Subject: KF25 to 1/2 inch face seal adapter

Hello,

We build helium leak-test carts for vacuum chambers. We need a straight adapter from a chamber's KF25 port to the 1/2 inch metal gasket face seal on our gas line, about 3,000 a year in lots of a few hundred.

The port end follows ISO 2861: 40 mm outside, recess 26.2 x 2.5 mm, rim 3 mm, back sloping at 15 degrees. The line end needs a 7/8-14 UNF-2A right-hand male thread and a 15/16 inch spanner size. Our gasket is 19.8 x 11.2 x 0.7 mm, and the line's own sealing bead runs on a 14.5 mm circle. The line's nut is silver-plated, at least 20.27 mm inside its thread, and overlaps the adapter's thread by up to 9 mm when tight. Past finger tight we turn 1/8 turn on nickel and 1/4 turn on copper. Clamp, centring ring and gaskets are ours; the clamp leaves a 30 mm opening round the port's back.

A valve sits right behind the line's nut, so that nut can turn but not slide back. Neither chamber nor line can turn. We must unscrew the joint completely with the port still clamped, and only then roll the cart away. No piece of the adapter may come off and get lost.

From port face to gasket we have 45 mm at most. The adapter must pass at least 2 l/s of air in high vacuum, work at 1e-8 mbar, and leak less than 1e-8 mbar l/s of helium. We bake it in place at 150 °C. The gases are dry nitrogen, argon and helium, and inside the adapter they may touch only bare metal; no grease anywhere. People lean on the line, so allow for 250 N sideways at the line end.

The maker is a small lathe shop working from bar up to 42 mm, with one TIG welding bench and no presses.

Regards,
Purchasing, test equipment

**Design reasoning**

**What the brief fixes, and what it leaves**

The port sizes, thread, spanner and gasket are given. Three things are open: how the thread comes free when nothing else can move, how the adapter is divided into pieces, and where those pieces are sealed together. Two load cases matter. One is 250 N sideways at the line end. The other is the gasket squeeze: 1/8 turn of a 1.814 mm pitch advances 0.23 mm, and 1/4 turn 0.45 mm.

**1. The thread must retreat by itself**

The simplest adapter has its male thread cut on the body. To unscrew it, either the line's nut or the adapter must move 9 mm along the axis. The valve blocks one and the clamp the other, so this layout fails.

I put the thread on a separate nut that turns and slides on a plain tube. A collar at the tube's head stops it going forward, and the flange stops it going back. It cannot be lost, and neither flange nor line has to turn.

**2. Length comes from the nut's travel**

The stack is flange 5.1 mm, nut 20.6 mm and head 4.6 mm. With 9 mm of travel that makes 39.3 mm. I choose 40.6 mm, which gives 10.3 mm of travel. Using the full 45 mm would lengthen the side load's lever to the weld from 35.8 to 40.2 mm, 12% more bending, for travel that nobody needs.

With the joint tight, the hexagon stands 10.3 mm clear of the flange's back, which leaves space for clamp and spanner.

**3. Flange and tube are two pieces**

A single turned body would have no seam. But the nut's 15.5 mm bore passes neither the 40 mm flange nor the 20.15 mm collar. The body must be split and joined after the nut is on. Splitting it at the head would put weld heat beside the sealing bead, so I split it at the flange.

**4. One seam, on the vacuum side**

A seam on the outside would leave the fit between tube and flange open to the vacuum, as a slow pocket of gas. Seams on both sides would trap gas between them. Glue would put something other than metal in the gas. So there is one continuous TIG fusion seam in the recess floor, 1.5 mm deep, without filler, and the outside stays unwelded.

- The tube's tail is 13.97 mm in a 14 mm hole. Its shoulder sits on the flange's back and sets length and squareness.
- The tail is 2.6 mm long, the same as the floor's thickness, so the two edges are flush for fusion.
- A counterbore of 11.5 x 1.5 mm leaves a 1.2 mm wall at the seam and holds the weld 0.55 mm a side outside the bore line. It then tapers at 15 degrees into the bore.
- The seam is 6.1 mm in from the recess wall, which gives the torch access and keeps heat off the seal face.

Side load, taken at the middle of the head: 250 N x 35.8 mm = 8,950 N mm. The tail's thinnest ring, 13.97 x 11.5 mm, has a section modulus of 145 mm³, so it sees 62 MPa against a yield of about 170 MPa. The local peak at the seam is higher. I estimate 110 MPa, still to be tested.

**5. A flange just thin enough for its land**

The ISO cone starts at the 3 mm rim and runs inwards, so every extra tenth of thickness narrows the flat on top. At 5.1 mm the flat is 24.3 mm across and carries the nut's whole 23.8 mm end face. At 5.2 mm it would be 23.6 mm and the nut would overhang. A thinner flange would thin the 2.6 mm floor that carries the weld.

**6. Bore and bead**

The bore is 10.4 mm, inside the gasket's 11.2 mm hole. For air, the tube gives 12.1 x 1.04³ / 3.81 = 3.6 l/s and its opening 11.6 x 0.85 = 9.9 l/s. In series that is 2.6 l/s.

The bead has a 0.8 mm radius, stands 0.6 mm proud and crests on 14.5 mm, opposite the line's bead. At 1/8 turn each bead bites 0.11 mm, which makes a sealing band about 0.8 mm wide. The flat face around it stays 0.37 mm off the gasket even at 1/4 turn, so the whole force goes through the bead. The crest must hold within ±0.02 mm over the collar's back all round, because that error comes straight out of the 0.11 mm. It is polished to Ra 0.1.

The 20.15 mm collar passes the line's nut at 20.27 mm.

**7. The nut**

It has 7.9 mm of hexagon, a 3.4 mm neck and 9.3 mm of thread, or 5.1 turns including the end chamfers. Play on the tube is 0.3 mm on the diameter. Its flat nose bears on the collar over a ring from 16.2 to 19.75 mm. The thread's force runs forward into that nose, so the neck carries none of it.

**8. Materials**

Tube and nut are 316L. Its low carbon suits the weld, and being the same steel they expand alike in the bake, which helps the gasket keep its load. The flange is 304, which is enough for dry gas and fuses with 316L without filler. The line's silver-plated nut keeps the threads from galling without grease.

**Making the pieces**

Everything is turned from bar. The shop has no presses for forging, and cast pores could leak.

- *Flange, 42 mm round bar.* Cone and rim are turned first. Seal face, recess and hole are cut last in one chucking, so they are true to each other. The recess corner has a 0.3 mm radius for the tool. The seal face is turned to Ra 0.8 with circular marks.
- *Tube, 22 mm round bar.* Shoulder, shank and collar back are cut in one chucking, because they carry squareness from flange to bead. Head and bead follow in a collet.
- *Nut, 15/16 inch drawn hexagon bar.* The flats stay as drawn. The neck, 1.9 pitches long and below the thread's root, lets the threading tool run out.

The tube is electropolished before welding. Afterwards, acid would stay in the joint and under the nut. The nut is passivated.

Bought parts: none. Clamp, centring ring and gaskets are the customer's.

**Assembly**

1. Wash and dry all pieces; inspect the bead under magnification.
2. Slide the nut over the tube's tail, thread towards the head. It cannot be fitted later.
3. Push the tail into the flange from the conical side until the shoulder seats.
4. Hold the shoulder down by the collar, tack, then weld all round from the recess with argon on both sides.
5. Check length within 0.2 mm, bead parallel to seal face within 0.1 mm, and that the nut spins.
6. Helium test every seam, clean, cap both ends and bag.

**Check against the brief**

| Target | Verdict |
| --- | --- |
| KF25 port sizes | met: 40, 26.2 x 2.5, rim 3, 15 degrees |
| 7/8-14 UNF-2A, 15/16 inch spanner | met: 22.1 mm over the thread, pitch diameter 20.95 mm; 23.81 mm across flats |
| Gasket, line's bead and nut | sizes met: crest on 14.5 mm, collar 20.15 mm; strength of collar and thread under the gasket squeeze to be tested |
| Unscrews with port clamped, 9 mm | met: 10.3 mm travel, and the nut's 27.3 mm corners pass the clamp's 30 mm opening |
| No piece comes off | met: collar and flange hold the nut |
| Length up to 45 mm | met: 40.6 mm |
| 2 l/s | met by calculation: 2.6 l/s |
| 1e-8 mbar, helium leak under 1e-8 mbar l/s | to be tested |
| 150 °C bake | met: all metal; the customer's O-ring must bear it too |
| Only bare metal in the gas, no grease | met: the gas touches only 316L and 304, fused without filler; the fitter holds the adapter's nut and turns the silver-plated one, so no bare steel rubs under load at the collar |
| 250 N sideways | to be tested: 62 MPa in the tail wall, but the seam's peak is an estimate |
| Bar up to 42 mm, one TIG bench, no presses | met: 42 mm bar at most, one TIG seam, nothing pressed; 3,000 a year is about 60 short seams a week, 12 a working day, which one bench can weld |

Weak spots I accept:

- Nothing holds the nut up, so on an upright port it drops onto the flange.
- A damaged nut or scratched bead means a new adapter.
- No hard stop limits the gasket squeeze; the fitter's angle sets it.

design.py (build123d, millimetres) builds the pieces and their assembly, and ends with product, the parts list, where each made piece names the folder of its shop programs. Its other words: bodies: what moves as one, the first standing still; joins: how the copies of a body hold; joints: a tree, each at 0 in the pose drawn; holds_by: the pair that keeps a setting, or hand, or load; stops: copies that meet at the end of a range; order: each copy with the way it comes from, and how far; show: about six seconds of the product at work; stands: false if it is held, hung or bolted down; mounted: what a wall, door or bench holds; yearly: how many are made in a year; spec: the ratings, loads, sizes and flows of such a product; tolerances: datums, sizes and fits that matter, by piece.

FILE: design.py
from math import radians, sqrt, tan

from build123d import *


LENGTH = 40.6  # seal face to bead crest
EDGE = 0.2  # broken edges
METAL_C, FKM_C = [-196, 300], [-20, 150]  # temperatures that the adapter bears, and those at which an FKM O-ring seals on it

# Flange: ISO 2861 KF25
FLANGE_D, FLANGE_H = 40, 5.1
RIM_H, RIM_R, BACK_ANGLE = 3, 0.3, 15
RECESS_D, RECESS_H, RECESS_R = 26.2, 2.5, 0.3  # takes the KF25 centring ring
HOLE_D, HOLE_EDGE = 14, 0.25  # takes the gland's tail; the chamfer clears the tail's fillet
LAND_D = FLANGE_D - 2 * (FLANGE_H - RIM_H) / tan(radians(BACK_ANGLE))  # flat that seats the gland and stops the nut

# Gland: 1/2 inch metal gasket face seal
GLAND_L = LENGTH - RECESS_H  # the tail ends level with the recess floor
SHANK_D, BORE_D = 15.2, 10.4
TAIL_PLAY, SEAT_R = 0.03, 0.1  # slip fit in the flange, and the edge of the tail's shoulder
TAIL_D, TAIL_L = HOLE_D - TAIL_PLAY, FLANGE_H - RECESS_H  # its shoulder sets length and squareness for the weld
RELIEF_D, RELIEF_L = 11.5, 1.5  # counterbore that thins the wall for the weld and keeps the seam out of the bore
TAPER_ANGLE, TAPER_R = 15, 1  # blends the counterbore into the bore
TAPER_L = (RELIEF_D - BORE_D) / 2 / tan(radians(TAPER_ANGLE))
HEAD_H, ROOT_R = 4.6, 0.25
COLLAR_D, COLLAR_H = 20.15, 1.3  # passes the female nut's minor diameter, 20.27 at least
PILOT_D, PILOT_R = 18.8, 0.5
BEAD_D, BEAD_R, BEAD_H = 14.5, 0.8, 0.6
BEAD_RA, BEAD_PLACE = 0.1, 0.02  # the crest's roughness in microns, and its height over the collar's back, plus or minus, all round
LEAD_ANGLE, LEAD_R = 40, 0.4  # cone from the bead down into the bore
COLLAR_Z = GLAND_L - HEAD_H
FACE_Z = GLAND_L - BEAD_H
BEAD_W = 2 * sqrt(BEAD_R**2 - (BEAD_R - BEAD_H) ** 2)
LEAD_H = (BEAD_D - BEAD_W - BORE_D) / 2 * tan(radians(LEAD_ANGLE))

# Male nut: 7/8-14 UNF-2A right hand (ASME B1.1), 15/16 inch hexagon
NUT_L, NUT_BORE, MOUTH = 20.6, 15.5, 0.35  # the mouth's chamfer clears the collar's fillet
HEX_AF, HEX_H, HEX_ANGLE = 23.81, 7.9, 15
CORNER_D = 27.3  # over the hexagon's blunted corners
NECK_D, NECK_L, NECK_R = 19.4, 3.4, 0.6
THREAD_D, PITCH = 22.1, 1.814  # nominal 22.23; class 2A allows 21.92 to 22.18
THREAD_DEPTH, THREAD_ROOT, THREAD_ANGLE = 1.1, 0.3, 60  # pitch diameter 20.95; class 2A allows 20.87 to 21.01
NOSE_D = 19.8
CORNER_H = (CORNER_D - HEX_AF) / 2 * tan(radians(HEX_ANGLE))
THREAD_Z = HEX_H + NECK_L
RUN_IN, RUN_OUT = (THREAD_D - NOSE_D) / 2, (THREAD_D - NECK_D) / 2  # 45 degree chamfers

NUT_TURN = 37.5
TRAVEL = LENGTH - HEAD_H - NUT_L - FLANGE_H  # of the nut, from the flange to the collar


def corners(sketch, *points):
    """The vertices of a half section that lie at these (radius, height) points."""
    return [sketch.vertices().sort_by_distance((*p, 0))[0] for p in points]


def make_flange():
    rim = [(FLANGE_D / 2, 0), (FLANGE_D / 2, RIM_H)]
    lip, floor = (RECESS_D / 2, 0), (RECESS_D / 2, RECESS_H)
    mouth, seam = (HOLE_D / 2, FLANGE_H), (HOLE_D / 2, RECESS_H)  # the seam's edge stays square for the weld
    with BuildPart() as flange:
        with BuildSketch(Plane.XZ) as section:
            Polygon(lip, *rim, (LAND_D / 2, FLANGE_H), mouth, seam, floor, align=None)
            fillet(corners(section, *rim), RIM_R)
            fillet(corners(section, floor), RECESS_R)
            chamfer(corners(section, lip), EDGE)
            chamfer(corners(section, mouth), HOLE_EDGE)
        revolve(axis=Axis.Z)
    return flange.part


def make_gland():
    back, step = (SHANK_D / 2, COLLAR_Z), (PILOT_D / 2, COLLAR_Z + COLLAR_H)
    collar = [(COLLAR_D / 2, COLLAR_Z), (COLLAR_D / 2, COLLAR_Z + COLLAR_H)]
    pilot, throat = (PILOT_D / 2, FACE_Z), (BORE_D / 2, FACE_Z - LEAD_H)
    bead_in, bead_out = ((BEAD_D - BEAD_W) / 2, FACE_Z), ((BEAD_D + BEAD_W) / 2, FACE_Z)
    relief, root, seat = (RELIEF_D / 2, RELIEF_L), (TAIL_D / 2, TAIL_L), (SHANK_D / 2, TAIL_L)
    with BuildPart() as gland:
        with BuildSketch(Plane.XZ) as section:
            with BuildLine():
                Polyline(bead_in, throat, (BORE_D / 2, RELIEF_L + TAPER_L), relief, (RELIEF_D / 2, 0),
                         (TAIL_D / 2, 0), root, seat, back, *collar, step, pilot, bead_out)
                ThreePointArc(bead_out, (BEAD_D / 2, GLAND_L), bead_in)
            make_face()
            fillet(corners(section, root, back, step), ROOT_R)
            fillet(corners(section, seat), SEAT_R)
            fillet(corners(section, relief), TAPER_R)
            fillet(corners(section, *collar), EDGE)
            fillet(corners(section, pilot), PILOT_R)
            fillet(corners(section, throat), LEAD_R)
        revolve(axis=Axis.Z)
    return gland.part


def thread_groove():
    """One turn of the thread's groove, rising from z = 0."""
    root, deep = THREAD_D / 2 - THREAD_DEPTH, THREAD_DEPTH + 0.1
    half = THREAD_ROOT / 2 + deep * tan(radians(THREAD_ANGLE / 2))
    with BuildPart() as groove:
        with BuildLine():
            Helix(PITCH, PITCH, THREAD_D / 2)
        with BuildSketch(Plane.XZ):
            Polygon((root, -THREAD_ROOT / 2), (root + deep, -half), (root + deep, half), (root, THREAD_ROOT / 2), align=None)
        sweep(is_frenet=True)
    return groove.part


def make_male_nut():
    groove = thread_groove()
    neck = (NECK_D / 2, HEX_H)
    mouths = [(NUT_BORE / 2, NUT_L), (NUT_BORE / 2, 0)]
    with BuildPart() as nut:
        with BuildSketch(Plane.XZ) as section:
            Polygon((HEX_AF / 2, 0), (CORNER_D / 2, CORNER_H), (CORNER_D / 2, HEX_H - CORNER_H), (HEX_AF / 2, HEX_H),
                    neck, (NECK_D / 2, THREAD_Z), (THREAD_D / 2, THREAD_Z + RUN_OUT),
                    (THREAD_D / 2, NUT_L - RUN_IN), (NOSE_D / 2, NUT_L), *mouths, align=None)
            fillet(corners(section, neck), NECK_R)
            chamfer(corners(section, *mouths), MOUTH)
        revolve(axis=Axis.Z)
        with BuildSketch():
            RegularPolygon(HEX_AF / 2, 6, major_radius=False)
        extrude(amount=NUT_L, mode=Mode.INTERSECT)
        for turn in range(int((NUT_L - THREAD_Z) / PITCH) + 1):
            with Locations((0, 0, THREAD_Z + turn * PITCH)):
                add(groove, mode=Mode.SUBTRACT)
    return nut.part


if __name__ == "__main__":
    assembly = Compound(children=[
        Location((0, 0, 0)) * make_flange(),  # Flange-1
        Location((0, 0, RECESS_H)) * make_gland(),  # Gland-1
        Location((0, 0, FLANGE_H), (0, 0, NUT_TURN)) * make_male_nut(),  # Male nut-1
    ])

product = {
    "name": "KF25 flange to 1/2 inch male face seal adapter",
    "yearly": 3000,
    "pieces": {
        "Flange": {"folder": "flange", "material": "stainless steel 304", "finish": "stainless steel"},
        "Gland": {"folder": "gland", "material": "stainless steel 316L", "finish": "polished stainless steel"},
        "Male nut": {"folder": "male_nut", "material": "stainless steel 316L", "finish": "stainless steel",
                     "threads": [{"male": True, "d": THREAD_D, "pitch": PITCH, "from": [0, 0, NUT_L], "to": [0, 0, THREAD_Z]}]},
    },
    "bodies": {"weldment": ["Flange-1", "Gland-1"], "nut": ["Male nut-1"]},
    # As welded, the length holds within 0.2 and the bead is parallel to the seal face within 0.1; each seam is helium tested.
    "joins": [["Gland-1", "Flange-1", "weld"]],  # TIG in the recess floor, no filler, 1.5 deep, argon on both sides
    # The captive nut is free: a hand lifts it to the collar, and it falls back onto the flange.
    "joints": [{"name": "nut", "type": "turn-slide", "on": "weldment", "moves": "nut", "at": [0, 0, FLANGE_H],
                "axis": [0, 0, 1], "range": [0, TRAVEL], "holds_by": "hand"}],
    "stops": [{"joint": "nut.slide", "at": 0, "between": ["Male nut-1", "Flange-1"]},
              {"joint": "nut.slide", "at": TRAVEL, "between": ["Male nut-1", "Gland-1"]}],
    "order": [{"put": ["Gland-1"]},
              {"put": ["Male nut-1"], "from": [0, 0, -1], "travel": 30},
              {"put": ["Flange-1"], "from": [0, 0, -1], "travel": 10}],  # until its land meets the tail's shoulder
    "show": [{"move": {"nut.slide": TRAVEL}, "seconds": 1.5}, {"move": {"nut.turn": 720}, "seconds": 2},
             {"move": {"nut.turn": 0}, "seconds": 1.5}, {"move": {"nut.slide": 0}, "seconds": 1}],
    "stands": False, "mounted": ["Flange-1"],  # in use a KF clamp holds it to its port; loose, it stands on its flange
    "tolerances": {
        "Flange": {"general": "ISO 2768-fH", "datums": [[(FLANGE_D + RECESS_D) / 4, 0, 0], [RECESS_D / 2, 0, RECESS_H / 2]],
                   "features": [{"at": [(FLANGE_D + RECESS_D) / 4, 0, 0], "place": 0.05, "ra": 0.8},
                                {"at": [(LAND_D + HOLE_D) / 4, 0, FLANGE_H], "place": 0.03},
                                {"at": [RECESS_D / 2, 0, RECESS_H / 2], "size": "H10"},
                                {"at": [HOLE_D / 2, 0, (RECESS_H + FLANGE_H) / 2], "size": "H8", "position": 0.05}]},
        "Gland": {"general": "ISO 2768-fH", "datums": [[PILOT_D / 2, 0, COLLAR_Z], [SHANK_D / 2, 0, COLLAR_Z / 2]],
                  "features": [{"at": [BEAD_D / 2, 0, GLAND_L], "place": BEAD_PLACE, "ra": BEAD_RA},
                               {"at": [TAIL_D / 2, 0, TAIL_L / 2], "size": "h8"},
                               {"at": [SHANK_D / 2 - 2 * SEAT_R, 0, TAIL_L], "place": 0.05},
                               {"at": [SHANK_D / 2, 0, COLLAR_Z / 2], "size": "h8"},
                               {"at": [COLLAR_D / 2, 0, COLLAR_Z + COLLAR_H / 2], "size": "js9"},
                               {"at": [BORE_D / 2, 0, COLLAR_Z / 2], "size": "H9", "ra": 0.4},
                               {"at": [RELIEF_D / 2, 0, RELIEF_L / 2], "size": "H11", "ra": 0.4}]},
        "Male nut": {"general": "ISO 2768-mK", "datums": [[PILOT_D / 2, 0, NUT_L], [NUT_BORE / 2, 0, NUT_L / 2]],
                     "features": [{"at": [NUT_BORE / 2, 0, NUT_L / 2], "size": "H10"}]},
    },
    "spec": {
        "size": [FLANGE_D, FLANGE_D, LENGTH], "grams": 93,
        "mates": [["Flange-1", "KF25 flange", [0, 0, 0], [0, 0, -1]],
                  ["Gland-1", "face seal 1/2 gland", [0, 0, LENGTH], [0, 0, 1]],
                  ["Male nut-1", "face seal 1/2 male nut", [0, 0, FLANGE_H + NUT_L], [0, 0, 1]]],
        "vacuum": ["Flange-1", "Gland-1"], "wetted": ["Flange-1", "Gland-1"], "meets": ["N2", "Ar", "He"],
        "mbar": 1e-8, "bar": 0.5, "bake_c": FKM_C[1], "range_with_fkm_ring_c": FKM_C,  # limits of the clamp joint and its O-ring
        "range_c": METAL_C, "celsius": METAL_C,  # the all-metal adapter, as it is sold, without seals
        "flows": [{"of": "nitrogen", "bar": 0.5, "in": [0, 0, LENGTH - 1], "out": [0, 0, 1], "bore": 10}],
        "loads": [{"on": "Gland-1", "newtons": 250, "way": [1, 0, 0], "at": [-PILOT_D / 2, 0, LENGTH - HEAD_H / 2]}],  # a hand on the line
    },
}
